Electricians fitting distribution boards need a Type 2 DIN rail surge protector for 230/400 V supplies with three phases, neutral and earth. It must suit TN-S and TT systems, so it may pass no steady current to earth. Worn protection must disconnect itself before it overheats, show this at the front without auxiliary power, and be renewed by hand without disturbing the wiring. The wrong replacement must not fit. Connections must never need retightening, and each line must accept two wires so that the supply can be looped onward.

It works indoors, in dusty boards with air up to 55 °C. We expect to sell 100,000 a year. The maker is an electrical-fittings firm with a toolroom, plating, machining, moulding, presswork, casting, welding and assembly, and the usual suppliers of components, springs, wire and sections.

| Need | Target or limit |
|---|---|
| Rail | EN 60715, 35 × 7.5 mm |
| Board cover (DIN 43880) | 72 mm wide; 45 mm nose through a 46 mm window; shoulders at most 44 mm above the rail's face |
| Room | 110 mm between wiring ducts; 75 mm deep from the rail's back |
| Mass | 450 g at most |
| Continuous voltage | 253 V |
| Surge, 8/20 µs | 15 kA nominal, 30 kA maximum |
| Voltage let through | 1.5 kV at most |
| Fault current | 25 kA behind a 125 A gG fuse |
| Looped current | 32 A |
| Wires | 0.5 to 10 mm², with or without ferrules |
| Wire pull (IEC 60999-1) | 90 N at 10 mm² |
| Force to release a wire | 60 N at most |
| Force to change protection | 50 N at most |
| Touch protection | IP20 |
| Creepage between poles | 6.3 mm |
| Enclosure plastics | V-0 |
| Works cost | €20 at most |

The designer's answer:

**Three paths to neutral, one to earth**

Four varistors straight to earth would be the simplest circuit, but varistors always leak a little, and the brief allows no steady earth current. I put a varistor from each phase to neutral and a gas tube from neutral to earth. The tube is open until it fires. Discs rated 275 V and a tube rated 264 V both cover 253 V, and both are bought at 40 kA.

A single sealed body would be cheaper, but renewing it means rewiring. So a fixed base keeps the wires, and four plugs carry the parts that wear.

**Fitting a 34 mm disc into an 18 mm pole**

The varistor is 34 mm square and 4 mm thick. Lying flat it would span two poles, so it stands on edge. The disconnector could sit above it, but its slide is 17.7 mm high without the flag and would take the 66 mm depth to about 84 mm, past the 75 mm limit. It goes in front of the disc instead.

A 1.2 mm web in the plug frame separates the two. Behind the web lie disc and electrodes; in front, about 5.8 mm is left to the cap's drafted wall for slide and spring. The front blade lies 6.3 mm inside the plug's flank, for creepage.

**Cutting off a worn disc**

A hard short circuit is left to the board's fuse. The plug must deal with slow heating. A lug on the disc has a boss that comes through the web, and a 0.3 mm beryllium copper strip is soldered to its 5 mm square top with tin-bismuth. That melts at 138 °C, 83 K above the board's air. The disc's own joints are tin-silver and melt later.

The strip is formed to spring off the lug. Its edge also holds back a slide pushed by a coil spring with about 4.5 N (estimate), which is 4.5/25 = 0.18 MPa of shear on the solder. Once freed, the slide moves 12.5 mm, puts a 1 mm insulating shutter between strip and lug, and brings a red flag under the window. A strip alone would leave only an air gap for the arc.

**A clamp that never needs tightening**

Screws need a torque check, so a spring presses each wire up against a copper roof. If that spring lay behind the 14 mm stripped end, each side would need 22 mm for the half bay, 14 for the wire and 22 for the spring: 116 mm in all, against 110 allowed. I hang the spring below the wire, and the base stays 90 mm long.

The throat is 5.4 mm, for the 5.3 mm gauge of a 10 mm² wire. Opening it takes a 5.8 mm pusher stroke and brings the 0.7 mm stainless leaf to about 1290 MPa, against a yield of 1400 (both estimates). Only 8% is left, so whether the leaf sets with use, and then presses less, has to be tested. A 0.6 mm helper leaf inside shares the load. One leaf of equal stiffness would be 0.82 mm thick, since 0.7³ + 0.6³ = 0.82³. At the same stroke it would reach 1290 × 0.82/0.7 = 1510 MPa and yield.

The terminal is one 1.2 × 13.2 mm bar of CuCr1Zr. Its roof is slotted for the pushers, which leaves two fingers of 5.1 × 1.2 mm.

**Plugs that fit only their own kind of bay**

Each plug has two 7 × 0.8 mm blades, 25 mm apart, in sprung sockets. Making the whole terminal of beryllium copper would save a weld but put a costly alloy where nothing flexes. In the base only the 0.5 mm sockets use it, welded to their bars.

A coding pin sits 3 mm to one side on phase plugs and 3 mm to the other on the earth plug. It reaches 9.9 mm below the plug, so a wrong plug stops before its blades touch the sockets. The pin's two sprung arms also click under the bay's floor.

**Holding the rail**

Three fixed hooks take one lip, and a steel latch the other. A moulded spring arm would save pieces, but nylon relaxes under constant load. At the 450 g limit the base weighs 4.4 N; the latch spring gives about 8 N (estimate), so weight alone cannot unseat the rail. The latch reaches 1.5 mm under the lip, and its 2.3 mm draw clears the lip by 0.8 mm with the rail centred.

**Shapes the tools ask for**

At 100,000 a year, moulds and progressive dies pay. The cost aim settles how many: the tube plug uses the varistor plug's frame, cap, blades and slide rather than a smaller set of its own, and one terminal serves all five places.

Housing, insert and pushers are PA6-GF30; caps and wire guides are unfilled PA6. The frame and slide, next to the heat, are PBT-GF30. All are V-0 grades. Mouldings have 0.5° draft and mostly 1 to 1.8 mm walls. The housing is open below, with side windows for the insert's barbs.

Copper parts are blanked, formed and tinned. The neutral bar, which only joins, is plain ETP copper. Discs, tube and rail are bought.

**Building it**

1. Solder electrode and lug to the disc, seat them in the frame and pot them with polyurethane.
2. Put in the slide with its spring, and draw it back in a jig.
3. Stake the front blade with its welded strip, and solder the strip to the lug.
4. Snap the pane into the cap, then the cap and the coding pin onto the frame.
5. Weld the sockets to their bars and the neutral bar to the neutral terminal, and hook the paired leaves and wire guide into each terminal.
6. Load pushers, terminals and neutral bar into the upturned housing. Snap in the insert with its latch.
7. Push in the plugs.

**Check against the brief**

- Rail: met; the recess is 35.4 mm, the widest rail 35.3.
- Cover: met without slack. Width is 72.0 mm, the nose 45, the shoulders 43.7 mm above the rail's face and the plugs' fins 44.0. Mould tolerances must run to the minus side.
- Room: met; 95 mm with the latch, 97.3 mm with it drawn, 66 mm deep.
- Mass: met; 380 g without the rail.
- Continuous voltage: met; 264 V at the tube, the lowest.
- Earth current: the tube blocks it; to be tested.
- Surge: to be tested, but likely missed at 30 kA and in doubt at 15 kA. The discs have margin, but the clamp presses a 10 mm² wire with only about 43 N, while a single contact spot at 30 kA is pushed apart by about 250 N, and at 15 kA still by 250/4 = 63 N (estimates). This is the main risk. The terminal's roof needs two notched ribs that hold each wire at four spots, since a stiff wire touches only two plain ones, and the clamp more leaves to outpress what is left: with equal shares, 250/4 = 63 N. How evenly a solid wire shares its current among the spots has to be tested first. The sockets are in doubt too: at 30 kA each jaw carries half, so 63 N parts it from the blade against about 20 N (estimates), less what the jaws' own attraction gives back. Each jaw must be slit into four fingers, which cuts the 63 N to 63/4 = 16 N.
- Voltage let through: to be tested. I expect 1.35 kV to neutral, but 1.5 kV from neutral to earth, with no margin. A tube that fires lower must be found, and phase to earth, through both parts, worked out.
- Fault current and disconnection, in 55 °C air: to be tested, with creep of the loaded solder.
- Looped current: to be tested. The roof's fingers carry 32/6.1 = 5.2 A/mm² over a few millimetres.
- Wires: missed in two cases. At 6 and 10 mm², ferrules with a collar, about 7 mm across or more, don't enter the 6.6 mm bore. The wire guide's bores must widen to the collars; whether two still fit side by side in an 18 mm pole has to be worked out.
- Wire pull: to be tested. The spring's tail sees 90/(2.2 × 0.7) = 58 MPa.
- Release force: missed. About 55 N opens 3.5 mm, but the full stroke takes about 105 N plus friction. The surge needs a stronger spring still: with 63 N on the wire, the full stroke takes about 105 × 63/43 = 154 N. So each pusher must get a lever that folds away under the board's cover, with a ratio above 154/60 = 2.6:1 to leave room for friction. The shoulders lie only 0.3 mm under that cover, so a layout must first show that ten levers can sink into them beside the probe holes.
- Changing a plug: to be tested; 20 to 30 N expected.
- IP20: met; a 12 mm finger enters neither the 5.4 mm throats nor the openings in an empty bay's floor, which are at most 3.8 mm wide.
- Creepage between poles: designed to 6.3 mm without margin, to be measured on first mouldings. Inside a closed plug it is about half that.
- Dust: not shown. Each plug's floor has a spare coding hole, which must be closed, and the slide tried with dust.
- V-0: met by grade; to be confirmed at the thinnest walls.
- Cost: not costed; the sum against €20 must include the levers and added leaves. Shared plug parts, one terminal and little beryllium copper serve it.

The model that follows still has the smooth roof, today's springs, unslit sockets, plain pushers, 6.6 mm bores and open spare coding holes. Clamp, sockets, levers, bores and coding holes all hold up its release, since each changes a mould or die.

design.py (build123d, millimetres) builds the pieces and their assembly, and ends with product, the parts list, where each made piece names the folder of its shop programs. Its other words: bodies: what moves as one, the first standing still; joins: how the copies of a body hold; joints: a tree, each at 0 in the pose drawn; holds_by: the pair that keeps a setting, or hand, or load; flexible: thin and springy; stops: copies that meet at the end of a range; springs: their two ends; order: each copy with the way it comes from, and how far; show: about six seconds of the product at work; stands: false if it is held, hung or bolted down; mounted: what a wall, door or bench holds; set: formed after fitting; comes_out: pulls right out; bends: pressed aside as the other moves; yearly: how many are made in a year; spec: the ratings, loads, sizes and flows of such a product; turn: leaves its place by turning; tools: tool points with their payload. Part 1 of 2:

FILE: design.py
"""Four-pole plug-in Type 2 surge protector (3+1 circuit) with push-in terminals, on a top-hat rail."""
from math import cos, radians, sin, tan

from build123d import *


DRAFT, PLAY, WALL, RIB = 0.5, 0.2, 1.3, 1.2  # the small radii in the mouldings' inside corners are left out
CUT = Mode.SUBTRACT

# Rail and foot: EN 60715 TH 35 x 7.5
RAIL_W, RAIL_H, RAIL_T, TROUGH, RAIL_L = 35, 7.5, 1, 27, 76
RECESS_X, CATCH_X, SOLE = 17.7, 16, 2

# Base: poles L1, L2, L3 and N on the right shoulder, PE on the left
LENGTH, PITCH, SIDE_WALL = 90, 18, 1
WIDTH = 4 * PITCH
END, SIDE = LENGTH / 2, WIDTH / 2
POLES = [(i - 1.5) * PITCH for i in range(4)]
BORDERS = [-PITCH, 0, PITCH]
TERMINALS = [(1, y) for y in POLES] + [(-1, POLES[3])]
COVER_Z = RAIL_H + 44  # DIN 43880: only the nose passes the board's cover
SHOULDER, BEVEL_X, BEVEL_Z, CEILING = COVER_Z - 0.3, 40, 46.5, 49.8
BAY_W, BAY_Z, BAY_WALL, LEDGE_Z = 40.7, 23, 1.6, 41.5
STEP_X, STEP_Z, STEP_WALL, WELL_Z = -29.4, 37, 1.8, 28
ENTRY_W, ENTRY_Z = 14.4, (31.5, 42.5)
PROBE_X, PROBE_D = 38.5, 2.4
SLIT_X, SLIT_Z, LABEL, LABEL_DEPTH, LABEL_AT, MARK_Z, PIP_Z = (23.8, 25.1), (46, 49), (14.6, 3.2), 0.1, (27.2, 4.5), 13, 15.6
SIDE_SNAPS = [(-41.2, 8.7, 3), (-25.6, 8.7, 3.3), (0, 13, 4.4), (25.6, 8.7, 3.3), (41.2, 8.7, 3)]  # x, z, width
SNAP_H, END_SNAP, END_SNAP_Z = 2.4, 3.6, 11.5
BARB_EASE = 0.2  # a barb's crest falls toward a corner, where the wall that rides over it is stiff
INSERT_L, INSERT_W, FOOT_X = LENGTH - 2 * (RIB + PLAY), WIDTH - 2 * (SIDE_WALL + PLAY), 44.6
PLATE_Z, REST_Z, RIB_Z, PARTITION_Z, RIM_Z, APRON_Z = 9, 11.6, 12.8, 14.5, 18, 24.5
HOOKS_Y, HOOK_W = [y - 3.9 for y in POLES[:3]], 5.6

# Push-in terminal for two wires to 10 mm2: gauge 5.3 to IEC 60947-1, insulation to 6.6 across, stripped 14 long
BAR_T, BAR_W, BAR_R, SPINE_W, FINGER_W = 1.2, 13.2, 1.2, 5, 6
BAR_Z, TONGUE_X, UPRIGHT_X, ROOF_Z = PLATE_Z + BAR_T / 2, 5.2, 22.7, 39.3
PILOT_X, PILOT_D = 9, 2
ROOF_TOP, CAGE_X = ROOF_Z + BAR_T, UPRIGHT_X + BAR_T / 2
LIP = [(33, ROOF_Z + BAR_T / 2), (39.4, ROOF_Z + 3.1)]  # the roof's end rises as a lead-in and lies under the probe hole
TERMINAL_PATH = [(TONGUE_X, BAR_Z), (UPRIGHT_X, BAR_Z), (UPRIGHT_X, LIP[0][1]), *LIP]
GUIDE_X, GUIDE_W, GUIDE_TOP, CHEEK, SHELF_Z = (35.6, 41.7, 43.3), 15, 45, 0.75, (21.8, 23)
BORE_Y, BORE_Z, THROAT, THROAT_Y = 3.6, 36.9, 5.4, 4.05
THROAT_Z = ROOF_Z - 0.05 - THROAT / 2
FUNNEL = [(GUIDE_X[2], BORE_Y, BORE_Z + 0.3, 6.7, 10, 1.5), (41.9, BORE_Y, BORE_Z, 6.68, 6.68, 3.2), (37.6, BORE_Y, BORE_Z, 6.6, 6.6, 3.16),
          (GUIDE_X[0], THROAT_Y, THROAT_Z, THROAT, THROAT, 2.56)]  # x, y, z, width, height, corner radius
PUSHER_X, PUSHER_Y, PUSHER_L, PUSHER_W, PUSHER_TOP = 32.6, 3.5, 7, 6.8, SHOULDER - 0.4
PUSH, SHOE_T, SHOE_SLOT, SHOE_SETBACK, LAND_L, LAND_ANGLE = 5.8, 1.2, 3, 4.6, 1.4, 25
RELIEF_X, RELIEF_Z = (27.7, 28.5, 30.3), (36.9, 38.3)  # in the shoe, round the way of the sharp edge of the spring's notch
PUSHER_Z = ROOF_TOP + PUSH

# Clamp spring and the helper leaf inside it: from the tail in the terminal's keyhole, up the back, and along the leg to the roof
CLAMP_T, HELPER_T, CLAMP_Y, CLAMP_W, CLAMP_R, CLAMP_ANGLE = 0.7, 0.6, 3.4, 6.5, 3, 40
TAIL_X, TAIL_Z, BACK_X, TIP_X = 20.6, 13.9, 42.45, 28.4
TAIL_HEAD, TAIL_NECK, TIP_NOTCH = (1.4, 3.6), 2.2, (3.8, 1.3)
SHELF_X = BACK_X - CLAMP_T - HELPER_T - 0.1
SIN, COS, TAN = (f(radians(CLAMP_ANGLE)) for f in (sin, cos, tan))
SHOE_AT = TIP_X + SHOE_SETBACK * COS, ROOF_Z - SHOE_SETBACK * SIN  # the shoe's nose bears on the leg's smooth face, behind the notch
HEEL_X, HEEL_Z = GUIDE_X[0] - PLAY, SHOE_AT[1] - LAND_L * tan(radians(LAND_ANGLE))  # the heel stays clear of the leg

# Blades, sockets and neutral bar
BLADE_X, BLADE_W, BLADE_T, BLADE_L, NECK_W = 12.5, 7, 0.8, 10.5, 5
SOCKET_T, SOCKET_R, SOCKET_Y, SOCKET_FOOT = 0.5, 1, 3.4, (13.2, 2.8)
# drawn free: the blade opens the jaws 0.2 a side, with about 20 N; their tips lie 5.5 under the bay's floor
SOCKET_PATH = [(0, 7.1), (1.2, 5.6), (-4.6, SOCKET_T / 2), (3.3, SOCKET_T / 2), (1.5, 5.6), (2.5, 7.1)]
PEG_D, PEG_H, PEGS_X = 1.4, 0.6, (-5.1, 5.1)  # half-sheared pegs locate a socket for welding
NEUTRAL_X, LAP_X = 2 * BLADE_X - TONGUE_X, 15
NEUTRAL_Y = POLES[0] + SOCKET_Y - FINGER_W / 2, POLES[3] + SOCKET_Y + FINGER_W / 2
NEUTRAL_PATH = [(NEUTRAL_Y[0], BAR_Z), (20.5, BAR_Z), (23.7, BAR_Z + BAR_T), (NEUTRAL_Y[1], BAR_Z + BAR_T)]

# Rail latch
LATCH_Y, LATCH_Z, LATCH_W, LATCH_T, LATCH_END, EYE_RIM, EYE_L, EYE_W = POLES[1], 5.1, 12, 1, 50, 1.6, 2.8, 8
DRAW, OVERRUN, BAYONET, LIPS_X, LIP_L, LIP_W = 2.3, 0.4, 5, (27.5, 39), 3, 1.2
RAMP_L, RAMP_Z, LATCH_R, TOOTH_Y = 2.1, (-1, SOLE - LATCH_Z), 1.5, (5.1, 8.5)
RAMP_X = CATCH_X, LIPS_X[0] - LIP_L / 2 - BAYONET - 0.5
WEDGE_D, WEDGE_H = 2, 1.1  # an embossed cone, whose flank bears on the rail's edge
WEDGE_X = RAIL_W / 2 + WEDGE_D / 2 + LATCH_Z + LATCH_T + WEDGE_H - (RAIL_H - RAIL_T)
LATCH_SEAT, LATCH_TONGUE, POST_X = 26.5, 3.5, (39, 41)
LATCH_SPRING_D, LATCH_WIRE, LATCH_SPRING_L = 3.6, 0.55, POST_X[0] - LATCH_SEAT

# Plug, with heights from its underside; the nose is 45 wide to DIN 43880
CAP_L, CAP_W, CAP_H, NOSE, CROWN_R, CAP_WALL, CAP_TOP = 40, 17.8, 43, 45, 170, 1, 1.8
GRIP_Z, GRIP_SLOT_X, GRIP_SLOT_Z, GROOVES_Z = 29.5, (20.1, 21.2), (30.5, 40.3), (34.4, 36.8, 39.2)
FIN_X, FIN_W, KEEL_X, LEAD = 26.4, 1.8, 20.8, 1.2
PANE_X, PANE_L, PANE_W, PANE_T = -17.5, 4.6, 12.8, 1
PANE_BARB_X, PANE_BARB_W, PANE_BARB_Z = -17.3, 1.6, CAP_H - 1.7
CAP_SNAP_X, CAP_SNAP_Z, CAP_SNAP_W, CAP_SNAP_H, CAP_LABEL_Z = 16.9, 4.2, 3.4, 2.2, 3.4
FRAME_L, FRAME_W, FRAME_H, FLOOR_Z, CAP_RIB_X = 36.9, 14.7, 37.9, (0.1, 2.1), 15.2
VARISTOR, VARISTOR_R, TUBE_D, DISC_T, DISC_Z, ELECTRODE = 34, 5, 30, 4, 19.5, 25
BACK_Y, NECK_Z = 4.6, (FLOOR_Z[0] - PLAY, FLOOR_Z[1] + 0.3)
DISC_Y = BACK_Y - BLADE_T / 2 - DISC_T
WEB_Y = DISC_Y - BLADE_T - RIB
FRONT_Y = WEB_Y - BLADE_T / 2  # the phase blade lies 6.3 inside the plug's flank, for creepage
POCKET, POTTING_Y = VARISTOR + 0.7, BACK_Y + 0.3
STUDS, STUD_D, STUD_HEAD, PAD_W, PAD_Z = [(-11.8, 7.8), (11.8, 7.8)], 2.2, (3.4, 0.8), 6.4, 11.2
ARM_Z, JOINT_X, JOINT_Z, BOSS, BOSS_R = 6.4, -3, 27, 5, 1
STRIP_T, STRIP_W, STRIP_R, STRIP_LIFT = 0.3, 10, 0.8, 12
STRIP_FOOT, STRIP_ARM = FRONT_Y - (BLADE_T + STRIP_T) / 2, WEB_Y - STRIP_T / 2
STRIP_PATH = [(STRIP_FOOT, 2.6), (STRIP_FOOT, 7), (STRIP_ARM, 8.8), (STRIP_ARM, 29.7), (STRIP_ARM - 0.9, 30.5)]
TRIP, COCK, FLAG_Z, FLAG_L, PATCH_X = 12.5, 0.5, (FRAME_H + 0.1, FRAME_H + 1.1), 5, -14.3
SLIDE_X, SHUTTER_Z, BARREL_Z = (JOINT_X + STRIP_W / 2, 15.9), 19, (31, 36.7)
TRIP_SPRING_D, TRIP_WIRE, TRIP_SPRING_L, TRIP_Y, TRIP_SPRING_Z = 3.6, 0.4, 14, -4.65, sum(BARREL_Z) / 2
TRIP_SEAT = POCKET / 2 - TRIP_SPRING_L
CODE_X, CODE_Y, CODE_W, CODE_T, CODE_STUB = (3, 3, 3, -3), -4.8, 8.4, 3, 3.2  # the N-PE plug is coded differently
CODE_L, DETENT, DETENT_T = 10, 0.4, 1  # a wrong plug stops before its blades reach the sockets


def span(middle, size):
    return middle - size / 2, middle + size / 2


def sided(sign, pair):
    return sign * pair[0], sign * pair[1]


def patch(u, v, mode=Mode.ADD):
    """A rectangle between two pairs of limits, in the open sketch."""
    with Locations((sum(u) / 2, sum(v) / 2)):
        Rectangle(abs(u[1] - u[0]), abs(v[1] - v[0]), mode=mode)


def block(way, x, y, z, mode=Mode.ADD, r=0, taper=DRAFT):
    """A rib or pocket in the open part. Along `way` it narrows from the first limit to the second."""
    plane, u, v, (root, tip) = {"x": (Plane.YZ, y, z, x), "y": (Plane.ZX, z, x, y), "z": (Plane.XY, x, y, z)}[way]
    with BuildPart() as prism:
        with BuildSketch(plane.offset(root)) as outline:
            patch(u, v)
            if r:
                fillet(outline.vertices(), r)
        extrude(amount=tip - root)
        if taper:
            draft(prism.faces().filter_by(plane, reverse=True), plane.offset(root), taper if tip > root else -taper)
    add(prism.part, mode=mode)


def bent_strip(plane, path, thickness, radius, width):
    """Strip metal bent along a centre line."""
    with BuildPart() as strip:
        with BuildSketch(plane):
            with BuildLine():
                FilletPolyline(*path, radius=radius + thickness / 2)
            trace(line_width=thickness)
        extrude(amount=width / 2, both=True)
    return strip.part


def barb(width, reach, height, corner=0):
    """A snap barb that stands out along +x: flat below, ramped above, and eased toward a corner at +y (1) or -y (-1)."""
    with BuildPart() as wedge:
        with BuildSketch(Plane.XZ):
            Polygon((-0.4, 0), (reach, 0), (reach, 0.5), (-0.4, height), align=None)
        extrude(amount=width / 2, both=True)
        if corner:
            split(bisect_by=Plane((reach - BARB_EASE / 2, 0, 0), z_dir=(width, corner * BARB_EASE, 0)), keep=Keep.BOTTOM)
    return wedge.part


def pegs(x, y):
    """Two half-sheared pegs for the socket at x, y, in the open bar."""
    with Locations([(x + offset, y, PLATE_Z + PEG_H / 2) for offset in PEGS_X]):
        Cylinder(PEG_D / 2, PEG_H, mode=CUT)
        with Locations((0, 0, BAR_T)):
            Cylinder(PEG_D / 2, PEG_H)


def base_profile():
    """The base from the side, with the recess for the rail and the fixed hook, in which one lip wedges."""
    flank = [(34, SOLE), (42, 2.8), (END, RAIL_H), (END, BEVEL_Z), (BEVEL_X, SHOULDER)]
    with BuildSketch(Plane.XZ) as profile:
        Polygon((RECESS_X, RAIL_H), (RECESS_X, SOLE), *flank, *[(-x, z) for x, z in reversed(flank)],
                (-CATCH_X, SOLE), (-CATCH_X, 5.7), (-RECESS_X, 6.6), (-RECESS_X, RAIL_H), align=None)
        fillet([v for v in profile.vertices() if v.Y < 3 or v.Y >= BEVEL_Z], 1.2)
    return profile.sketch


def housing_room():
    """The hollow of the housing, open below: a chamber for each pole"""
    inside_y = span(0, WIDTH - 2 * SIDE_WALL)
    with BuildPart() as room:
        block("z", span(0, LENGTH - 2 * RIB), inside_y, (0, CEILING))
        chamfer(room.edges().group_by(Axis.Z)[-1].filter_by(lambda e: abs(e.center().X) > 1), 4.3)
        block("z", span(0, LENGTH + 2), inside_y, (0, RAIL_H))
        # walls of the plug bay and of the well in the left shoulder
        block("z", span(0, BAY_W + 2 * BAY_WALL), span(0, WIDTH), (LEDGE_Z, BAY_Z - WALL), CUT)
        block("z", span(0, NOSE + 0.5 + 2 * WALL), span(0, WIDTH), (SHOULDER, ROOF_TOP), CUT)
        block("z", (-END, STEP_X + WALL), (-SIDE, BORDERS[0]), (SHOULDER, WELL_Z - WALL), CUT)
        for y in POLES:
            block("z", span(0, 2 * (FIN_X + 0.6 + RIB)), span(y, FIN_W + 0.6 + 2 * RIB), (SHOULDER, ROOF_TOP), CUT)
        # partitions, each with a foot on the neutral bar
        for y in BORDERS:
            block("z", span(0, LENGTH), span(y, 1.8), (CEILING, PARTITION_Z), CUT)
            block("z", span(0, SPINE_W + 0.6), span(y, 1.8), (CEILING, PLATE_Z + BAR_T), CUT)
        # ribs that guide the pushers' heads through their stroke, and centre the wire guides
        for s, y in TERMINALS:
            for k, bottom in ((-1, ROOF_TOP), (1, ROOF_TOP + 2)):
                block("z", span(s * (PUSHER_X + k * (PUSHER_L / 2 + PLAY + RIB / 2)), RIB), span(y, PITCH), (CEILING, bottom), CUT)
                block("z", span(s * PUSHER_X, 1.4), (y + k * (PUSHER_W + 0.3), y + k * (PITCH / 2 + 0.3)), (CEILING, ROOF_TOP), CUT)
                block("z", span(s * 39, 1.4), (y + k * (GUIDE_W / 2 + 0.1), y + k * (PITCH / 2 + 0.3)), (CEILING, APRON_Z), CUT)
    return room.part


def make_housing():
    with BuildPart() as housing:
        extrude(base_profile(), SIDE, both=True)
        # plug bay, with a slot at each end for the plug's fin
        block("z", span(0, BAY_W), span(0, WIDTH + 2), (LEDGE_Z, BAY_Z), CUT)
        block("z", span(0, NOSE + 0.5), span(0, WIDTH + 2), (SHOULDER, LEDGE_Z), CUT)
        for y in POLES:
            for s in (-1, 1):
                block("z", sided(s, (BAY_W / 2, NOSE / 2 + 1)), span(y, FIN_W + 3), (LEDGE_Z, SHOULDER - 1))
                block("z", sided(s, (CAP_L / 2 - 1, KEEL_X + 0.3)), span(y, FIN_W + 0.6), (LEDGE_Z, BAY_Z), CUT)
            block("z", span(0, 2 * (FIN_X + 0.3)), span(y, FIN_W + 0.6), (SHOULDER, LEDGE_Z), CUT)
            # lead-ins at the slots' mouths
            block("z", span(0, NOSE + 0.4), span(y, FIN_W + 2), (SHOULDER - 1, SHOULDER - 1 - LEAD), CUT, taper=32)
            block("z", span(0, BAY_W + 2 * LEAD), span(y, PITCH / 2), (SHOULDER - 1, SHOULDER - 1 - LEAD), CUT, taper=45)
        # step, and the well behind its wall
        block("z", (-END - 1, STEP_X), (-SIDE + STEP_WALL, BORDERS[0] - 0.5), (SHOULDER, WELL_Z), CUT)
        block("z", (-END - 1, STEP_X), (-SIDE - 1, -SIDE + 3), (SHOULDER, STEP_Z), CUT)
        add(housing_room(), mode=CUT)
        # two teeth that end the latch's draw
        for k in (-1, 1):
            block("z", (END - RIB, END), [LATCH_Y + k * y for y in TOOTH_Y], (RAIL_H, LATCH_Z - PLAY), taper=0)
        # pusher windows, probe holes and wire entries
        with BuildSketch(Plane.XY.offset(CEILING)):
            for s, y in TERMINALS:
                patch(span(s * PUSHER_X, PUSHER_L + 2 * PLAY), span(y, 2 * PUSHER_W + 0.6))
        extrude(amount=SHOULDER - CEILING, mode=CUT)
        with BuildSketch(Plane.XY.offset(SHOULDER)):
            with Locations([(s * (PROBE_X - 1.5), y - PUSHER_Y) for s, y in TERMINALS]):
                SlotCenterToCenter(3, PROBE_D)
        extrude(amount=CEILING - SHOULDER - 1, mode=CUT)
        with Locations([(s * PROBE_X, y - PUSHER_Y, SHOULDER) for s, y in TERMINALS]):
            Hole(PROBE_D / 2, SHOULDER - ROOF_TOP)
        for s, y in TERMINALS:
            block("x", sided(s, (END, END - 2)), span(y, ENTRY_W), ENTRY_Z, CUT)
        # blade slots and coding holes
        with BuildSketch(Plane.XY.offset(BAY_Z)):
            for y, code in zip(POLES, CODE_X):
                with Locations((BLADE_X, y + FRONT_Y), (-BLADE_X, y + BACK_Y)):
                    Rectangle(BLADE_W + 0.8, BLADE_T + 0.8)
                with Locations((code, y + CODE_Y)):
                    Rectangle(CODE_W + 2 * PLAY, CODE_T + 0.8)
        extrude(amount=-WALL, mode=CUT)
        for s in (-1, 1):
            # snap windows in the sides and ends, and the slit under the right shoulder
            with BuildSketch(Plane.XZ.offset(s * SIDE)):
                for x, z, width in SIDE_SNAPS:
                    patch(span(x, width), span(z, SNAP_H))
                patch(SLIT_X, SLIT_Z)
            extrude(amount=-s * 2.5, mode=CUT)
            with BuildSketch(Plane.YZ.offset(s * END)):
                with Locations([(y, END_SNAP_Z) for y in BORDERS]):
                    Rectangle(END_SNAP, END_SNAP)
            extrude(amount=-s * 1.5, mode=CUT)
        # label field; two shallow marks and three pips on the right end
        with BuildSketch(Plane.XZ.offset(SIDE)):
            with Locations(LABEL_AT):
                SlotOverall(*LABEL)
        extrude(amount=-LABEL_DEPTH, mode=CUT)
        with BuildSketch(Plane.YZ.offset(END)):
            with Locations((POLES[0], MARK_Z), (POLES[3], MARK_Z)):
                Rectangle(11, 1)
            with Locations((0, PIP_Z)), GridLocations(SIDE - 2, 0, 3, 1):
                Circle(0.6)
        extrude(amount=-0.3, mode=CUT)
    return housing.part


def insert_windows():
    """Limits of the openings over the rail hooks and the latch's lips."""
    lips = [(span(x, LIP_L), span(LATCH_Y + s * (LATCH_W / 2 - 0.35), LIP_W + 0.1)) for x in LIPS_X for s in (-1, 1)]
    return [((-RECESS_X, -CATCH_X), span(y, HOOK_W)) for y in HOOKS_Y], lips


def make_insert():
    """Closes the housing from below; carries the bars and the latch"""
    hooks, lips = insert_windows()
    channel = span(LATCH_Y, LATCH_W + 2 * PLAY + 0.1)
    edge_y, inside = INSERT_W / 2 - RIB / 2, span(0, 2 * BACK_X + 0.3)
    with BuildPart() as insert:
        # feet and hooks
        for s in (-1, 1):
            block("z", sided(s, (RECESS_X, FOOT_X)), span(0, INSERT_W), (RAIL_H, 0))
            for y in BORDERS:
                block("z", sided(s, (INSERT_L / 2, END)), span(y, END_SNAP), (RAIL_H, 0), CUT, taper=0)
        for x, y in hooks:
            block("z", (x[0] - 1, x[1]), y, (RAIL_H, 0))
        extrude(base_profile(), SIDE, both=True, mode=Mode.INTERSECT)
        ribs_y = [-edge_y, channel[0] - 1.4, channel[1] + 1.4, 16, edge_y]
        for a, b in zip(ribs_y, ribs_y[1:]):
            for s in (-1,) if a < LATCH_Y < b else (-1, 1):
                block("z", sided(s, (RECESS_X + 1.6, 41)), (a + RIB / 2, b - RIB / 2), (SOLE, RAIL_H), CUT)
        # a tray for each pole, whose ends back the clamp springs; the housing's partitions dip into grooves between the trays
        block("z", span(0, INSERT_L), span(0, INSERT_W), (RAIL_H, APRON_Z))
        block("z", inside, span(0, WIDTH), (APRON_Z, RIM_Z), CUT)
        for y in POLES:
            block("z", inside, span(y, BAR_W + 0.55), (APRON_Z, PLATE_Z), CUT)
        for y in BORDERS:
            block("z", inside, span(y, 2), (APRON_Z, PLATE_Z), CUT)
            block("z", span(0, LENGTH), span(y, 2), (APRON_Z, PARTITION_Z - PLAY), CUT)
        block("z", span(0, SPINE_W + 0.6), span(0, 3 * PITCH), (RIM_Z, PLATE_Z), CUT)
        # ribs that locate the terminals and part them from the neutral bar; a spring lands on its rest when its wire is pulled
        for s, y in TERMINALS:
            block("z", span(s * (CAGE_X + 0.7), RIB), span(y, 7), (PLATE_Z, RIB_Z))
            block("z", span(s * (BACK_X - 4), 1.6), span(y, 8), (PLATE_Z, REST_Z))
            if (s, y) != TERMINALS[3]:
                block("z", span(s * (TONGUE_X - 0.8), RIB), span(y, GUIDE_W), (PLATE_Z, RIB_Z))
        # latch guide: channel, spring groove, post and lips; openings over lips and hooks
        block("z", (RECESS_X - 1, END + 1), channel, (SOLE, LATCH_Z + LATCH_T + PLAY), CUT)
        block("z", (INSERT_L / 2, END + 1), span(LATCH_Y, PITCH), (SOLE, RAIL_H), CUT, taper=0)
        block("z", (RECESS_X - 1, POST_X[0]), span(LATCH_Y, LATCH_SPRING_D + 0.8), (LATCH_Z, RAIL_H), CUT, taper=0)
        block("z", POST_X, span(LATCH_Y, LATCH_SPRING_D), (RAIL_H, 2.8), taper=0)
        for x, y in lips:
            block("z", x, y, (LATCH_Z - 0.1, 2.7), taper=0)
            block("z", x, y, (PLATE_Z, LATCH_Z - 0.1), CUT)
        for x, y in hooks:
            block("z", (x[0] - RIB, x[1] + RIB), (y[0] - 0.6, y[1] + RIB), (PLATE_Z, RIB_Z))
            block("z", x, y, (RIB_Z, RAIL_H), CUT, taper=0)
        # barbs, shallower at the housing's stiff corners
        for s in (-1, 1):
            for x, z, width in SIDE_SNAPS:
                corner = -s * x / abs(x) if abs(x) > BEVEL_X else 0
                with Locations(Location((x, s * (INSERT_W / 2 - 0.1), z - SNAP_H / 2 + PLAY), (0, 0, s * 90))):
                    add(barb(width - 0.6, 0.55 if corner else 0.8, SNAP_H - PLAY, corner))
            with Locations([Location((s * INSERT_L / 2, y, END_SNAP_Z - END_SNAP / 2 + PLAY), (0, 0, 90 - s * 90)) for y in BORDERS]):
                add(barb(END_SNAP - 0.6, 0.6, 3))
    return insert.part


def keyhole():
    """The hole for a clamp spring's tail, from its sill up: the head passes above, and the neck drops in below."""
    neck, head = (TAIL_NECK + PLAY) / 2, (TAIL_HEAD[1] + PLAY) / 2
    half = [(neck, 0), (neck, 0.8), (head, 0.8), (head, 2)]
    return half + [(-y, z) for y, z in reversed(half)]


def make_terminal():
    """Roof for two wires, slotted for the pushers' shoes; upright with the springs' keyholes; tongue for the socket"""
    with BuildPart() as terminal:
        add(bent_strip(Plane.XZ, TERMINAL_PATH, BAR_T, BAR_R, BAR_W))
        block("z", (TAIL_X, END), span(0, SHOE_SLOT), (ROOF_Z - BAR_R, SHOULDER), CUT, taper=0)
        with BuildSketch(Plane.YZ.offset(CAGE_X)):
            with Locations((-CLAMP_Y, TAIL_Z), (CLAMP_Y, TAIL_Z)):
                Polygon(*keyhole(), align=None)
        extrude(amount=-BAR_T, mode=CUT)
        pegs(BLADE_X, -SOCKET_Y)
        with Locations((PILOT_X, SOCKET_Y, BAR_Z)):
            Cylinder(PILOT_D / 2, BAR_T, mode=CUT)
    return terminal.part


def neutral_outline(end=NEUTRAL_Y[1]):
    with BuildSketch() as outline:
        patch(span(0, SPINE_W), (NEUTRAL_Y[0], end))
        for y in POLES[:3]:
            patch((-NEUTRAL_X, 0), span(y + SOCKET_Y, FINGER_W))
        patch((0, LAP_X), (end - FINGER_W, end))
        fillet(outline.vertices(), 0.6)
    return outline.sketch


def make_neutral_bar():
    """Joins the three varistor returns and laps onto the N terminal"""
    with BuildPart() as bar:
        add(bent_strip(Plane.YZ, NEUTRAL_PATH, BAR_T, BAR_R, LENGTH))
        extrude(neutral_outline(), BAY_Z, mode=Mode.INTERSECT)
        for y in POLES[:3]:
            pegs(-BLADE_X, y + SOCKET_Y)
    return bar.part


def make_socket():
    """A lyre that grips a plug's blade; its foot runs out in two tabs, which are welded from above"""
    with BuildPart() as socket:
        add(bent_strip(Plane.YZ, SOCKET_PATH, SOCKET_T, SOCKET_R, BLADE_W))
        extrude(socket_foot(), SOCKET_T)
    return socket.part


def socket_foot():
    with BuildSketch() as foot:
        RectangleRounded(*SOCKET_FOOT, 0.5)
        with Locations([(x, 0) for x in PEGS_X]):
            Circle(PEG_D / 2 + 0.05, mode=CUT)
    return foot.sketch


def over_leg(x):
    """The point at x that lies just clear of the clamp spring's leg."""
    return x, ROOF_Z + 0.25 - (x - TIP_X) * TAN


def leaf_path(depth, tail_x, short=0):
    """A centre line that lies `depth` inside the clamp spring's outer face, and ends `short` of its tip."""
    x, z = TIP_X - depth * SIN + short * COS, ROOF_Z - depth * COS - short * SIN
    back, bottom = BACK_X - depth, TAIL_Z + depth
    return [(tail_x, bottom), (back, bottom), (back, z - (back - x) * TAN), (x, z)]


CLAMP_PATH = leaf_path(CLAMP_T / 2, TAIL_X)
HELPER_PATH = leaf_path(CLAMP_T + HELPER_T / 2, CAGE_X + 0.3, TIP_NOTCH[0])


def make_clamp_spring(hand=1):
    """Its slanted leg presses the wire on the terminal's roof, and bites when the wire is pulled"""
    with BuildPart() as spring:
        add(bent_strip(Plane.XZ, CLAMP_PATH, CLAMP_T, CLAMP_R, CLAMP_W))
        with BuildSketch(Plane.XY.offset(TAIL_Z)):
            for k in (-1, 1):
                patch((TAIL_X, CAGE_X), sided(k, (TAIL_HEAD[1] / 2, CLAMP_W)))
                patch((TAIL_X + TAIL_HEAD[0], CAGE_X), sided(k, (TAIL_NECK / 2, CLAMP_W)))
        extrude(amount=CLAMP_T, mode=CUT)
        with Locations(Location((TIP_X, -hand * CLAMP_W / 2, ROOF_Z), (0, CLAMP_ANGLE, 0))):
            Box(2 * TIP_NOTCH[0], 2 * TIP_NOTCH[1], 4 * CLAMP_T, mode=CUT)
    return spring.part


def make_left_clamp_spring():
    return make_clamp_spring(-1)


def make_helper_leaf():
    """Lies inside the clamp spring and shares its load"""
    return bent_strip(Plane.XZ, HELPER_PATH, HELPER_T, CLAMP_R - HELPER_T, CLAMP_W)


def guide_profile():
    """The wire guide from the side: its face, the block round the bores, and the apron in front of the springs."""
    throat, back, face = GUIDE_X
    top, bottom = span(BORE_Z, 8.1)[::-1]
    with BuildSketch(Plane.XZ) as profile:
        Polygon((face, APRON_Z), (face, GUIDE_TOP), (back, GUIDE_TOP), (back, top), (38, top - 0.05), (throat, ROOF_Z + 0.8), over_leg(throat),
                (throat + 0.8, bottom + 0.05), (back, bottom), over_leg(back), over_leg(BACK_X + 0.05), (BACK_X + 0.05, APRON_Z), align=None)
    return profile.sketch


def funnels():
    with BuildPart() as pair:
        for k in (-1, 1):
            for x, y, z, width, height, radius in FUNNEL:
                with BuildSketch(Plane.YZ.offset(x)), Locations((k * y, z)):
                    RectangleRounded(width, height, radius)
            loft(ruled=True)
    return pair.part


def make_wire_guide():
    """Two funnels with bores for the insulation. Its cheeks wall in wires and springs, and its shelf props the springs' backs."""
    face, cheek_x = GUIDE_X[2], UPRIGHT_X - 0.4
    with BuildPart() as guide:
        extrude(guide_profile(), GUIDE_W / 2, both=True)
        for k in (-1, 1):
            for tip, root, z in ((cheek_x, BACK_X - PLAY, (RIM_Z + PLAY, ROOF_TOP - PLAY)), (37.6, BACK_X + 0.1, (APRON_Z, GUIDE_TOP))):
                block("x", (root, tip), sided(k, (GUIDE_W / 2 - CHEEK, GUIDE_W)), z)
        block("x", (SHELF_X, CAGE_X), span(0, GUIDE_W), SHELF_Z)
        block("x", (face, cheek_x), span(0, GUIDE_W), (RIM_Z, GUIDE_TOP), Mode.INTERSECT, taper=0)
        add(funnels(), mode=CUT)
    return guide.part


def make_pusher(hand=1):
    """Its shoe is the wall between the two wires, and its blunt nose presses the clamp spring's leg down."""
    inner, outer = span(PUSHER_X, PUSHER_L)
    near, far = span(PUSHER_Y, PUSHER_W)
    toe, (sole, arch) = CAGE_X + 0.15, RELIEF_Z
    with BuildPart() as pusher:
        block("y", (inner, outer), (near, far), (PUSHER_Z, PUSHER_TOP))
        with BuildSketch(Plane.XZ):  # clears the roof's lip
            Polygon((PUSHER_X - 0.8, PUSHER_Z - 0.3), (outer + 1, PUSHER_Z - 0.3), (outer + 1, PUSHER_Z + 1.9), align=None)
        extrude(amount=-far, taper=-DRAFT, mode=CUT)
        block("y", (inner + RIB, PUSHER_X + 0.5), (far, near + SHOE_T), (PUSHER_Z + 1, PUSHER_TOP - 2.3), CUT)
        with BuildSketch(Plane.XZ.offset(-near)):
            Polygon((toe, sole), *zip(RELIEF_X, (sole, arch, arch)), SHOE_AT, (SHOE_AT[0] + LAND_L, HEEL_Z), (HEEL_X, HEEL_Z),
                    (HEEL_X, PUSHER_Z + 2), (inner, PUSHER_Z + 2), (inner, ROOF_TOP), (toe, ROOF_TOP), align=None)
        extrude(amount=-SHOE_T)
        # dished slot for a screwdriver
        block("z", span(PUSHER_X, 3.6), span(PUSHER_Y, 5.4), (PUSHER_TOP, PUSHER_TOP - 0.3), CUT, taper=60)
        block("z", span(PUSHER_X, 1.3), span(PUSHER_Y, 4), (PUSHER_TOP, PUSHER_TOP - 1.1), CUT)
    return pusher.part if hand > 0 else mirror(pusher.part, Plane.XZ)


def make_left_pusher():
    return make_pusher(-1)


def latch_outline():
    """The latch's flat back: nose, notches for the lips and teeth, eye, and the spring's window, whose end stops on the insert's post."""
    nose = LATCH_W - 2 * (LATCH_R + LATCH_T)
    notches = [((RAMP_X[1], RAMP_X[1] + 1.5), LATCH_R + 1.5 * LATCH_T), *[(span(x - BAYONET, LIP_L + 0.6), LIP_W) for x in LIPS_X],
               ((END - RIB - DRAW, END + OVERRUN + PLAY), LIP_W)]
    with BuildSketch() as outline:
        patch((RAMP_X[1] + 1, LATCH_END), span(0, LATCH_W))
        fillet(outline.vertices().group_by(Axis.X)[-1], 3)
        patch((CATCH_X, LATCH_SEAT), span(0, nose))
        for (a, b), depth in notches:
            with Locations(((a + b) / 2, 0)), GridLocations(0, LATCH_W, 1, 2):
                RectangleRounded(b - a, 2 * depth, 0.4, mode=CUT)
        patch((LATCH_SEAT, POST_X[1] + OVERRUN), span(0, LATCH_SPRING_D + 1), CUT)
        patch((LATCH_SEAT, LATCH_SEAT + LATCH_TONGUE), span(0, 2.1))
        fillet([v for v in outline.vertices() if abs(v.Y) < LATCH_SPRING_D / 2 + 0.6], 0.4)
        with Locations((LATCH_END - EYE_RIM - EYE_L / 2, 0)):
            SlotOverall(EYE_W, EYE_L, rotation=90, mode=CUT)
    return outline.sketch


def make_latch():
    cheek, (high, low) = (LATCH_W - LATCH_T) / 2, RAMP_Z
    with BuildPart() as latch:
        # two cheeks, ramped to ride over the rail's lip
        path = [(-cheek, low), (-cheek, LATCH_T / 2), (cheek, LATCH_T / 2), (cheek, low)]
        add(bent_strip(Plane.YZ.offset(sum(RAMP_X) / 2), path, LATCH_T, LATCH_R, RAMP_X[1] - RAMP_X[0]))
        with BuildSketch(Plane.XZ):
            Polygon((CATCH_X, high), (CATCH_X, low), (CATCH_X + RAMP_L, low), align=None)
        extrude(amount=LATCH_W, both=True, mode=CUT)
        extrude(latch_outline(), LATCH_T)
        for z, mode in ((LATCH_T, Mode.ADD), (0, CUT)):
            with Locations((WEDGE_X, 0, z + WEDGE_H / 2)):
                Cone(WEDGE_D / 2 + WEDGE_H, WEDGE_D / 2, WEDGE_H, mode=mode)
    return latch.part


def coil(diameter, wire, length):
    with BuildPart() as spring:
        with BuildSketch():
            Circle(diameter / 2)
            Circle(diameter / 2 - wire, mode=CUT)
        extrude(amount=length)
    return spring.part


def make_latch_spring():
    return coil(LATCH_SPRING_D, LATCH_WIRE, LATCH_SPRING_L)


def make_trip_spring():
    return coil(TRIP_SPRING_D, TRIP_WIRE, TRIP_SPRING_L)


def crown(depth, mode):
    """The curve of the plug's top, or one that lies deeper, in the open sketch."""
    with Locations((0, CAP_H - CROWN_R)):
        Circle(CROWN_R - depth, mode=mode)


def cap_room():
    """The hollow of the cap, with a rib over the slide, four that bear on the frame, and room for the pane's barbs and gate"""
    with BuildPart() as room:
        block("z", span(0, CAP_L - 2 * CAP_WALL), span(0, CAP_W - 2 * CAP_WALL), (0, CAP_H))
        with BuildSketch(Plane.XZ):
            crown(CAP_TOP, Mode.ADD)
        extrude(amount=CAP_W, both=True, mode=Mode.INTERSECT)
        block("z", (PATCH_X, CAP_L / 2), span(0, 1), (CAP_H, FLAG_Z[1] + 0.3), CUT)
        for x in (-CAP_RIB_X, CAP_RIB_X):
            for k in (-1, 1):
                block("z", span(x, RIB), sided(k, (PANE_W / 2 + 0.3, CAP_W)), (CAP_H, FRAME_H), CUT)
        block("z", span(PANE_BARB_X, PANE_BARB_W + 2 * PLAY), span(0, PANE_W + 1.2), (FLAG_Z[0], PANE_BARB_Z + 0.05))
        block("z", span(PANE_X + PANE_L / 2, 1.1), span(0, 2.5), (FLAG_Z[1], PANE_BARB_Z + 0.4))
    return room.part


def make_pane():
    with BuildPart() as pane:
        with BuildSketch(Plane.XZ):
            patch(span(PANE_X, PANE_L - PLAY), (GRIP_Z, CAP_H))
            crown(0.1, Mode.INTERSECT)
            crown(0.1 + PANE_T, CUT)
        extrude(amount=(PANE_W - PLAY) / 2, both=True)
        # a barb at each end; the pane bows as it snaps in
        with Locations([Location((PANE_BARB_X, k * (PANE_W - PLAY) / 2, PANE_BARB_Z), (180, 0, -k * 90)) for k in (-1, 1)]):
            add(barb(PANE_BARB_W, 0.4, 1.2))
    return pane.part


def make_cap():
    guide_z = LEDGE_Z - BAY_Z + PLAY
    with BuildPart() as cap:
        with BuildSketch(Plane.XZ) as profile:
            patch(span(0, NOSE), (GRIP_Z, CAP_H + 1))
            crown(0, Mode.INTERSECT)
            fillet(profile.vertices().group_by(Axis.Y)[-1], 0.8)
            patch(span(0, CAP_L), (0, GRIP_Z))
            with Locations([(s * (NOSE / 2 + 0.9), z) for s in (-1, 1) for z in GROOVES_Z]):
                Circle(1.35, mode=CUT)
        extrude(amount=CAP_W / 2, both=True)
        for s in (-1, 1):
            # under each grip a skirt, two runners and the fin with its keel; a slot cores the grip out
            out = sided(s, (CAP_L / 2, NOSE / 2))
            block("x", out, span(0, 13.6), (SHOULDER - BAY_Z - 0.7, GRIP_Z), taper=0)
            block("x", sided(s, (CAP_L / 2, FIN_X)), span(0, FIN_W), (guide_z, COVER_Z - BAY_Z))
            block("x", sided(s, (CAP_L / 2, KEEL_X)), span(0, FIN_W), (LEAD, guide_z), taper=0)
            block("z", sided(s, (KEEL_X - 1.6, KEEL_X)), span(0, FIN_W), (LEAD, 0), taper=25)  # lead-in
            for k in (-1, 1):
                block("x", out, sided(k, (5.8, 6.8)), (guide_z, GRIP_Z), taper=0)
                block("y", sided(s, GRIP_SLOT_X), (k * CAP_W / 2, 0), GRIP_SLOT_Z, CUT)
        add(cap_room(), mode=CUT)
        # status window with the pane's seat, and snap windows
        with BuildSketch(Plane.XZ):
            patch(span(PANE_X, PANE_L), (GRIP_Z, CAP_H))
            crown(0.1 + PANE_T, CUT)
        extrude(amount=PANE_W / 2, both=True, mode=CUT)
        block("z", (-18.5, PANE_X + PANE_L / 2), span(0, PANE_W - 1.2), (CAP_H, FLAG_Z[0]), CUT, taper=0)
        with BuildSketch(Plane.XZ):
            with Locations((-CAP_SNAP_X, CAP_SNAP_Z), (CAP_SNAP_X, CAP_SNAP_Z)):
                Rectangle(CAP_SNAP_W, CAP_SNAP_H)
        extrude(amount=CAP_W, both=True, mode=CUT)
        # label field
        with BuildSketch(Plane.XZ.offset(CAP_W / 2)), Locations((0, CAP_LABEL_Z)):
            SlotOverall(*LABEL)
        extrude(amount=-LABEL_DEPTH, mode=CUT)
    return cap.part


def make_frame(staked=True):
    """The plug's floor, and a web with the varistor behind it and the disconnector in front"""
    front = -FRAME_W / 2
    with BuildPart() as frame:
        for s, bottom, blade in ((-1, WEB_Y, WEB_Y), (1, WEB_Y + RIB, DISC_Y + DISC_T)):
            face = s * FRAME_W / 2
            block("y", span(0, FRAME_L), (WEB_Y, face), (FLOOR_Z[0], FRAME_H))
            for k in (-1, 1):
                with Locations(Location((k * CAP_SNAP_X, face, CAP_SNAP_Z - CAP_SNAP_H / 2 + PLAY), (0, 0, s * 90))):
                    add(barb(2, 1, CAP_SNAP_H - PLAY, corner=-s * k))
            block("y", span(0, POCKET), (s * CAP_W / 2, bottom), span(DISC_Z, POCKET), CUT, r=VARISTOR_R)
            block("y", span(0, 31), (face, bottom), (FLOOR_Z[1] - 0.2, 10), CUT)
            block("y", span(0, CAP_L - 2 * CAP_WALL - 0.3), (WEB_Y, s * (CAP_W / 2 - CAP_WALL - 0.15)), FLOOR_Z)
            # notch for the blade's neck
            block("y", span(-s * BLADE_X, NECK_W + PLAY), (s * CAP_W / 2, blade), (-1, 3), CUT)
        # the slide's room, a gap for its arm, a rail under its shutter, and the spring's seat
        block("y", span(0, POCKET), (front, WEB_Y), (DISC_Z, DISC_Z + POCKET / 2), CUT)
        block("y", (PATCH_X, TRIP_SEAT + COCK + PLAY), (front, WEB_Y), (DISC_Z, CAP_H), CUT)
        block("y", (SLIDE_X[0] + 0.6, POCKET / 2 + 0.5), (WEB_Y, WEB_Y - 2), span(SHUTTER_Z - 0.7, RIB))
        block("y", (SLIDE_X[1] + COCK, POCKET / 2 + 0.5), (WEB_Y, front), (BARREL_Z[0] - PLAY, FRAME_H - 0.5))
        block("y", (SLIDE_X[1], POCKET / 2 + 0.05), (front, TRIP_Y + 2), span(TRIP_SPRING_Z, TRIP_SPRING_D + 2 * PLAY), CUT)
        # window for the lug's boss, and coding holes
        block("y", span(JOINT_X, BOSS + 3), (WEB_Y + RIB, WEB_Y), span(JOINT_Z, BOSS + 3), CUT)
        for x in CODE_X[2:]:
            block("z", span(x, CODE_STUB + PLAY), span(CODE_Y, CODE_T + PLAY), (0, FLOOR_Z[1]), CUT, taper=0)
        # two studs, heat-staked over the front blade
        with Locations(Plane.XZ.offset(-WEB_Y)), Locations(STUDS):
            standing = (Align.CENTER, Align.CENTER, Align.MIN)
            if staked:
                Cylinder(STUD_D / 2, BLADE_T, align=standing)
                with Locations((0, 0, BLADE_T)):
                    Cylinder(STUD_HEAD[0] / 2, STUD_HEAD[1], align=standing)
            else:
                Cone(STUD_D / 2 - 0.1, STUD_D / 2 - 0.15, 3.5, align=standing)
    return frame.part


def make_coding_pin():
    """A flat key. Its split stub snaps into the frame, and two sprung arms click in under the bay's floor as detents"""
    stub, catch = CODE_STUB / 2, FLOOR_Z[1] - FLOOR_Z[0] + 0.1
    edge, nub, under = CODE_W / 2, CODE_W / 2 + PLAY + DETENT, -FLOOR_Z[0] - WALL
    arm, root = edge - DETENT_T, RIB - CODE_L
    with BuildPart() as pin:
        with BuildSketch(Plane.XZ):
            Polygon((0, -CODE_L), (edge - 1, -CODE_L), (edge, root), (edge, under - 2.4), (nub, under - 0.4), (edge, under),
                    (edge, under + 0.8), (arm, under + 0.8), (arm, root), (arm - 1, root), (arm - 1, 0), (stub, 0), (stub, catch),
                    (stub + 0.5, catch), (stub - 0.1, catch + 1.3), (0.6, catch + 1.3), (0.6, -4), (0, -4), align=None)
            mirror(about=Plane.YZ)
        extrude(amount=CODE_T / 2, both=True)
    return pin.part


def blade_outline():
    """The front blade: tongue, neck, two pads for the studs, and the arm that carries the disconnect strip"""
    with BuildSketch() as outline:
        patch(span(BLADE_X, BLADE_W), (-BLADE_L, NECK_Z[0]))
        patch(span(BLADE_X, NECK_W), NECK_Z)
        patch((STUDS[0][0], BLADE_X), (NECK_Z[1], ARM_Z))
        for x, _ in STUDS:
            patch(span(x, PAD_W), (NECK_Z[1], PAD_Z))
        fillet(outline.vertices().group_by(Axis.Y)[0], 1.5)
        fillet([v for v in outline.vertices() if v.Y > -1], 0.4)
        with Locations(STUDS):
            Circle(STUD_D / 2, mode=CUT)
    return outline.sketch


def lug_outline():
    with BuildSketch() as outline:
        with Locations((0, DISC_Z)):
            RectangleRounded(ELECTRODE, ELECTRODE, 7)
    return outline.sketch


def electrode_outline():
    """The back electrode, in one with its blade"""
    with BuildSketch() as outline:
        patch(span(-BLADE_X, BLADE_W), (-BLADE_L, NECK_Z[0]))
        patch(span(-BLADE_X, NECK_W), (NECK_Z[0], 5))
        left, low = -BLADE_X - NECK_W / 2, NECK_Z[1]
        Polygon((left, low), (-8, low), (0, 11), (-7, 15), (left, 7), align=None)
        fillet(outline.vertices().group_by(Axis.Y)[0], 1.5)
        fillet([v for v in outline.vertices() if v.Y > -1], 0.4)
        add(lug_outline())
    return outline.sketch


def make_blade():
    with BuildPart() as blade:
        extrude(blade_outline(), BLADE_T)
    return blade.part


def make_electrode():
    with BuildPart() as electrode:
        extrude(electrode_outline(), BLADE_T)
    return electrode.part


def make_lug():
    """The front electrode; its boss carries the varistor's heat through the web to the solder joint"""
    x, y = span(JOINT_X, BOSS + 2 * RIB), span(JOINT_Z, BOSS + 2 * RIB)
    with BuildPart() as lug:
        extrude(lug_outline(), BLADE_T)
        block("z", x, y, (BLADE_T, BLADE_T + RIB), r=BOSS_R + RIB, taper=45)
        block("z", x, y, (0, RIB), CUT, r=BOSS_R + RIB, taper=45)
    return lug.part


def make_disconnect_strip():
    """Its edge and turned-up tip hold the slide back until the solder melts and the arm springs off the lug"""
    return bent_strip(Plane.YZ.offset(JOINT_X), STRIP_PATH, STRIP_T, STRIP_R, STRIP_W)


def make_trip_slide():
    """Spring barrel, red flag, and the shutter whose bevelled edge goes between strip and lug"""
    nose, flag = PATCH_X + TRIP, TRIP - FRAME_L / 2 + PLAY
    plate, deep = (WEB_Y - 0.1, WEB_Y - 1.1), (WEB_Y - 0.1, -FRAME_W / 2 - 0.05)
    with BuildPart() as slide:
        block("y", SLIDE_X, plate, (SHUTTER_Z, BARREL_Z[1]))
        edge = slide.faces().sort_by(Axis.X)[0]
        chamfer(edge.edges().sort_by(Axis.Y)[0], 0.5, 1.5, reference=edge)
        block("y", SLIDE_X, deep, BARREL_Z)
        block("y", (SLIDE_X[1] - 1, SLIDE_X[1]), deep, (SHUTTER_Z, BARREL_Z[1]))  # runs on the cap, and keeps the shutter on the web
        with BuildSketch(Plane.YZ.offset(SLIDE_X[1])), Locations((TRIP_Y, TRIP_SPRING_Z)):
            Circle(TRIP_SPRING_D / 2 + PLAY)
        extrude(amount=TRIP_SEAT - SLIDE_X[1], taper=DRAFT, mode=CUT)
        block("y", (nose, TRIP_SEAT), plate, (TRIP_SPRING_Z, FLAG_Z[1]))
        block("y", (flag + 1, TRIP_SEAT), (plate[0], 3), FLAG_Z)
        for k in (-1, 1):
            block("y", (flag, flag + FLAG_L), (plate[0], k * PANE_W / 2), FLAG_Z)
    return slide.part


def make_varistor():
    with BuildPart() as varistor:
        with BuildSketch():
            RectangleRounded(VARISTOR, VARISTOR, VARISTOR_R)
        extrude(amount=DISC_T)
    return varistor.part


def make_gas_tube():
    with BuildPart() as tube:
        with BuildSketch():
            Circle(TUBE_D / 2)
        extrude(amount=DISC_T)
    return tube.part


def potting(disc):
    """Resin in the frame's pocket: it buries the disc's rim and live face, and fixes disc and back blade in the frame"""
    with BuildPart() as lug:
        extrude(lug_outline(), BLADE_T)
    flats = [(DISC_Y, 0, lug.part), (DISC_Y + DISC_T, DISC_Z, disc), (BACK_Y + BLADE_T / 2, 0, make_electrode())]
    buried = [make_frame(), *[Location((0, y, z), (90, 0, 0)) * flat for y, z, flat in flats]]
    with BuildPart() as resin:
        block("y", span(0, POCKET + 0.5), (WEB_Y + RIB, POTTING_Y), (FLOOR_Z[1], FRAME_H - 0.5), taper=0)
        add(buried, mode=CUT)
    return resin.part


def make_varistor_potting():
    return potting(make_varistor())


def make_tube_potting():
    return potting(make_gas_tube())


def make_rail():
    web, lip = (TROUGH - RAIL_T) / 2, RAIL_H - RAIL_T / 2
    half = [(web, RAIL_T / 2), (web, lip), (RAIL_W / 2, lip)]
    return bent_strip(Plane.XZ, [(-x, z) for x, z in reversed(half)] + half, RAIL_T, 0.8, RAIL_L)


def facing(sign, x, y, z):
    """A place as modelled, or turned half round."""
    return Location((x, y, z), (0, 0, 90 - 90 * sign))


def upright(y, z=0):
    """The place of a flat piece in a plug, with its back at y."""
    return Location((0, y, BAY_Z + z), (90, 0, 0))

HANDS = [(-1, "Left pusher", "Left clamp spring"), (1, "Pusher", "Clamp spring")]
CLAMPS = [(s, y, k, f"Terminal-{n}", f"{pusher}-{n}", f"{spring}-{n}") for n, (s, y) in enumerate(TERMINALS, 1) for k, pusher, spring in HANDS]
SOCKETS = TERMINALS + [(-1, y) for y in POLES[:3]]

if __name__ == "__main__":
    terminal, socket, guide, helper = make_terminal(), make_socket(), make_wire_guide(), make_helper_leaf()
    clamp, left_clamp, pusher, left_pusher = make_clamp_spring(), make_left_clamp_spring(), make_pusher(), make_left_pusher()
    cap, pane, frame, pin, slide = make_cap(), make_pane(), make_frame(), make_coding_pin(), make_trip_slide()
    blade, electrode, lug, strip = make_blade(), make_electrode(), make_lug(), make_disconnect_strip()
    varistor, resin, trip_spring = make_varistor(), make_varistor_potting(), make_trip_spring()
    assembly = Compound(children=[
        Location() * make_housing(),  # Housing-1
        Location() * make_insert(),  # Bottom insert-1
        Location() * make_rail(),  # DIN rail-1
        Location((0, LATCH_Y, LATCH_Z)) * make_latch(),  # Rail latch-1
        Location((LATCH_SEAT, LATCH_Y, LATCH_Z + LATCH_T / 2), (0, 90, 0)) * make_latch_spring(),  # Latch spring-1
        Location() * make_neutral_bar(),  # Neutral bar-1
        *[facing(s, 0, y, 0) * terminal for s, y in TERMINALS],  # Terminal
        *[facing(s, 0, y, 0) * guide for s, y in TERMINALS],  # Wire guide
        *[Location((s * BLADE_X, y - s * SOCKET_Y, PLATE_Z + BAR_T)) * socket for s, y in SOCKETS],  # Socket contact
        *[facing(s, 0, y + s * CLAMP_Y, 0) * clamp for s, y in TERMINALS],  # Clamp spring
        *[facing(s, 0, y - s * CLAMP_Y, 0) * left_clamp for s, y in TERMINALS],  # Left clamp spring
        *[facing(s, 0, y + s * k * CLAMP_Y, 0) * helper for s, y, k, *_ in CLAMPS],  # Helper leaf
        *[facing(s, 0, y, 0) * pusher for s, y in TERMINALS],  # Pusher
        *[facing(s, 0, y, 0) * left_pusher for s, y in TERMINALS],  # Left pusher
        *[Location((0, y, BAY_Z)) * cap for y in POLES],  # Plug cap
        *[Location((0, y, BAY_Z)) * pane for y in POLES],  # Pane
        *[Location((0, y, BAY_Z)) * frame for y in POLES],  # Plug frame
        *[Location((x, y + CODE_Y, BAY_Z + FLOOR_Z[0])) * pin for x, y in zip(CODE_X, POLES)],  # Coding pin
        *[upright(y + DISC_Y + DISC_T, DISC_Z) * varistor for y in POLES[:3]],  # Varistor
        upright(POLES[3] + DISC_Y + DISC_T, DISC_Z) * make_gas_tube(),  # Gas tube-1
        *[Location((0, y, BAY_Z)) * resin for y in POLES[:3]],  # Varistor potting
        Location((0, POLES[3], BAY_Z)) * make_tube_potting(),  # Tube potting-1
        *[upright(y + BACK_Y + BLADE_T / 2) * electrode for y in POLES],  # Electrode
        *[upright(y + DISC_Y) * lug for y in POLES],  # Lug
        *[upright(y + WEB_Y) * blade for y in POLES],  # Blade contact
        *[Location((0, y, BAY_Z)) * strip for y in POLES],  # Disconnect strip
        *[Location((0, y, BAY_Z)) * slide for y in POLES],  # Trip slide
        *[Location((TRIP_SEAT, y + TRIP_Y, BAY_Z + TRIP_SPRING_Z), (0, 90, 0)) * trip_spring for y in POLES],  # Trip spring
    ])

PLUGS = list(zip(range(1, 5), POLES, ["Varistor-1", "Varistor-2", "Varistor-3", "Gas tube-1"]))
PLUG_PIECES = ["Plug cap", "Pane", "Plug frame", "Coding pin", "Electrode", "Lug", "Blade contact", "Disconnect strip", "Trip spring"]
RESINS = {1: "Varistor potting-1", 2: "Varistor potting-2", 3: "Varistor potting-3", 4: "Tube potting-1"}
WIRES = list(enumerate(CLAMPS, 1))
UP, DOWN, FRONT, BACK = [0, 0, 1], [0, 0, -1], [0, -1, 0], [0, 1, 0]
GREY, ORANGE, TIN = "#c2c2be plastic", "#f57c0a plastic", "tin"
LEAF = {"material": "stainless spring steel 301", "finish": "stainless steel", "flexible": True}


def put(way, travel, *copies):
    return {"put": list(copies), "from": way, "travel": travel}


def plug_steps(n, disc):
    return [
        {"group": f"arrester {n}", "steps": [{"put": [disc]}, put(BACK, 10, f"Electrode-{n}"), put(FRONT, 10, f"Lug-{n}")]},
        {"group": f"disconnector {n}", "steps": [{"put": [f"Blade contact-{n}"]}, put(FRONT, 10, f"Disconnect strip-{n}")]},
        {"group": f"cap {n}", "steps": [{"put": [f"Plug cap-{n}"]}, put(UP, 10, f"Pane-{n}")]},
        {"group": f"slide {n}", "steps": [{"put": [f"Trip slide-{n}"]}, put([1, 0, 0], 20, f"Trip spring-{n}")]},
        # the slide goes in tripped, with its spring nearly free; a jig draws it back and holds it until the strip is soldered
        {"group": f"plug {n}", "steps": [
            {"put": [f"Plug frame-{n}"]}, put(BACK, 20, f"@arrester {n}"), {"put": [RESINS[n]], "in_place": "poured"},
            {"put": [f"@slide {n}"], "path": [[COCK - TRIP, 0, 0], [0, -20, 0]]}, put(FRONT, 15, f"@disconnector {n}"),
            put(UP, 55, f"@cap {n}"), put(DOWN, 12, f"Coding pin-{n}")]}]


def terminal_steps(n, side):
    """Each pair of leaves goes leg first between the guide's shelf and apron. A jig lifts their tails into the terminal's keyholes."""
    neutral = [put(UP, 8, "Neutral bar-1"), put(UP, 15, *[f"Socket contact-{k}" for k in (6, 7, 8)])] if n == 4 else []
    pairs = WIRES[2 * n - 2:2 * n]
    return [
        *[{"group": f"leaves {i}", "steps": [{"put": [spring]}, put(BACK, 10, f"Helper leaf-{i}")]} for i, (*_, spring) in pairs],
        {"group": f"clamp {n}", "steps": [{"put": [f"Wire guide-{n}"]}, *[
            {"put": [f"@leaves {i}"], "path": [[0, 0, -3], [side * 25 * COS, 0, -25 * SIN]]} for i, _ in pairs]]},
        {"group": f"terminal {n}", "steps": [
            {"put": [f"Terminal-{n}"]}, put(UP, 35, f"Socket contact-{n}"), *neutral, put([side, 0, 0], 25, f"@clamp {n}")]}]


product = {
    "name": "Type 2 DIN rail surge protector, four poles",
    "yearly": 100000,
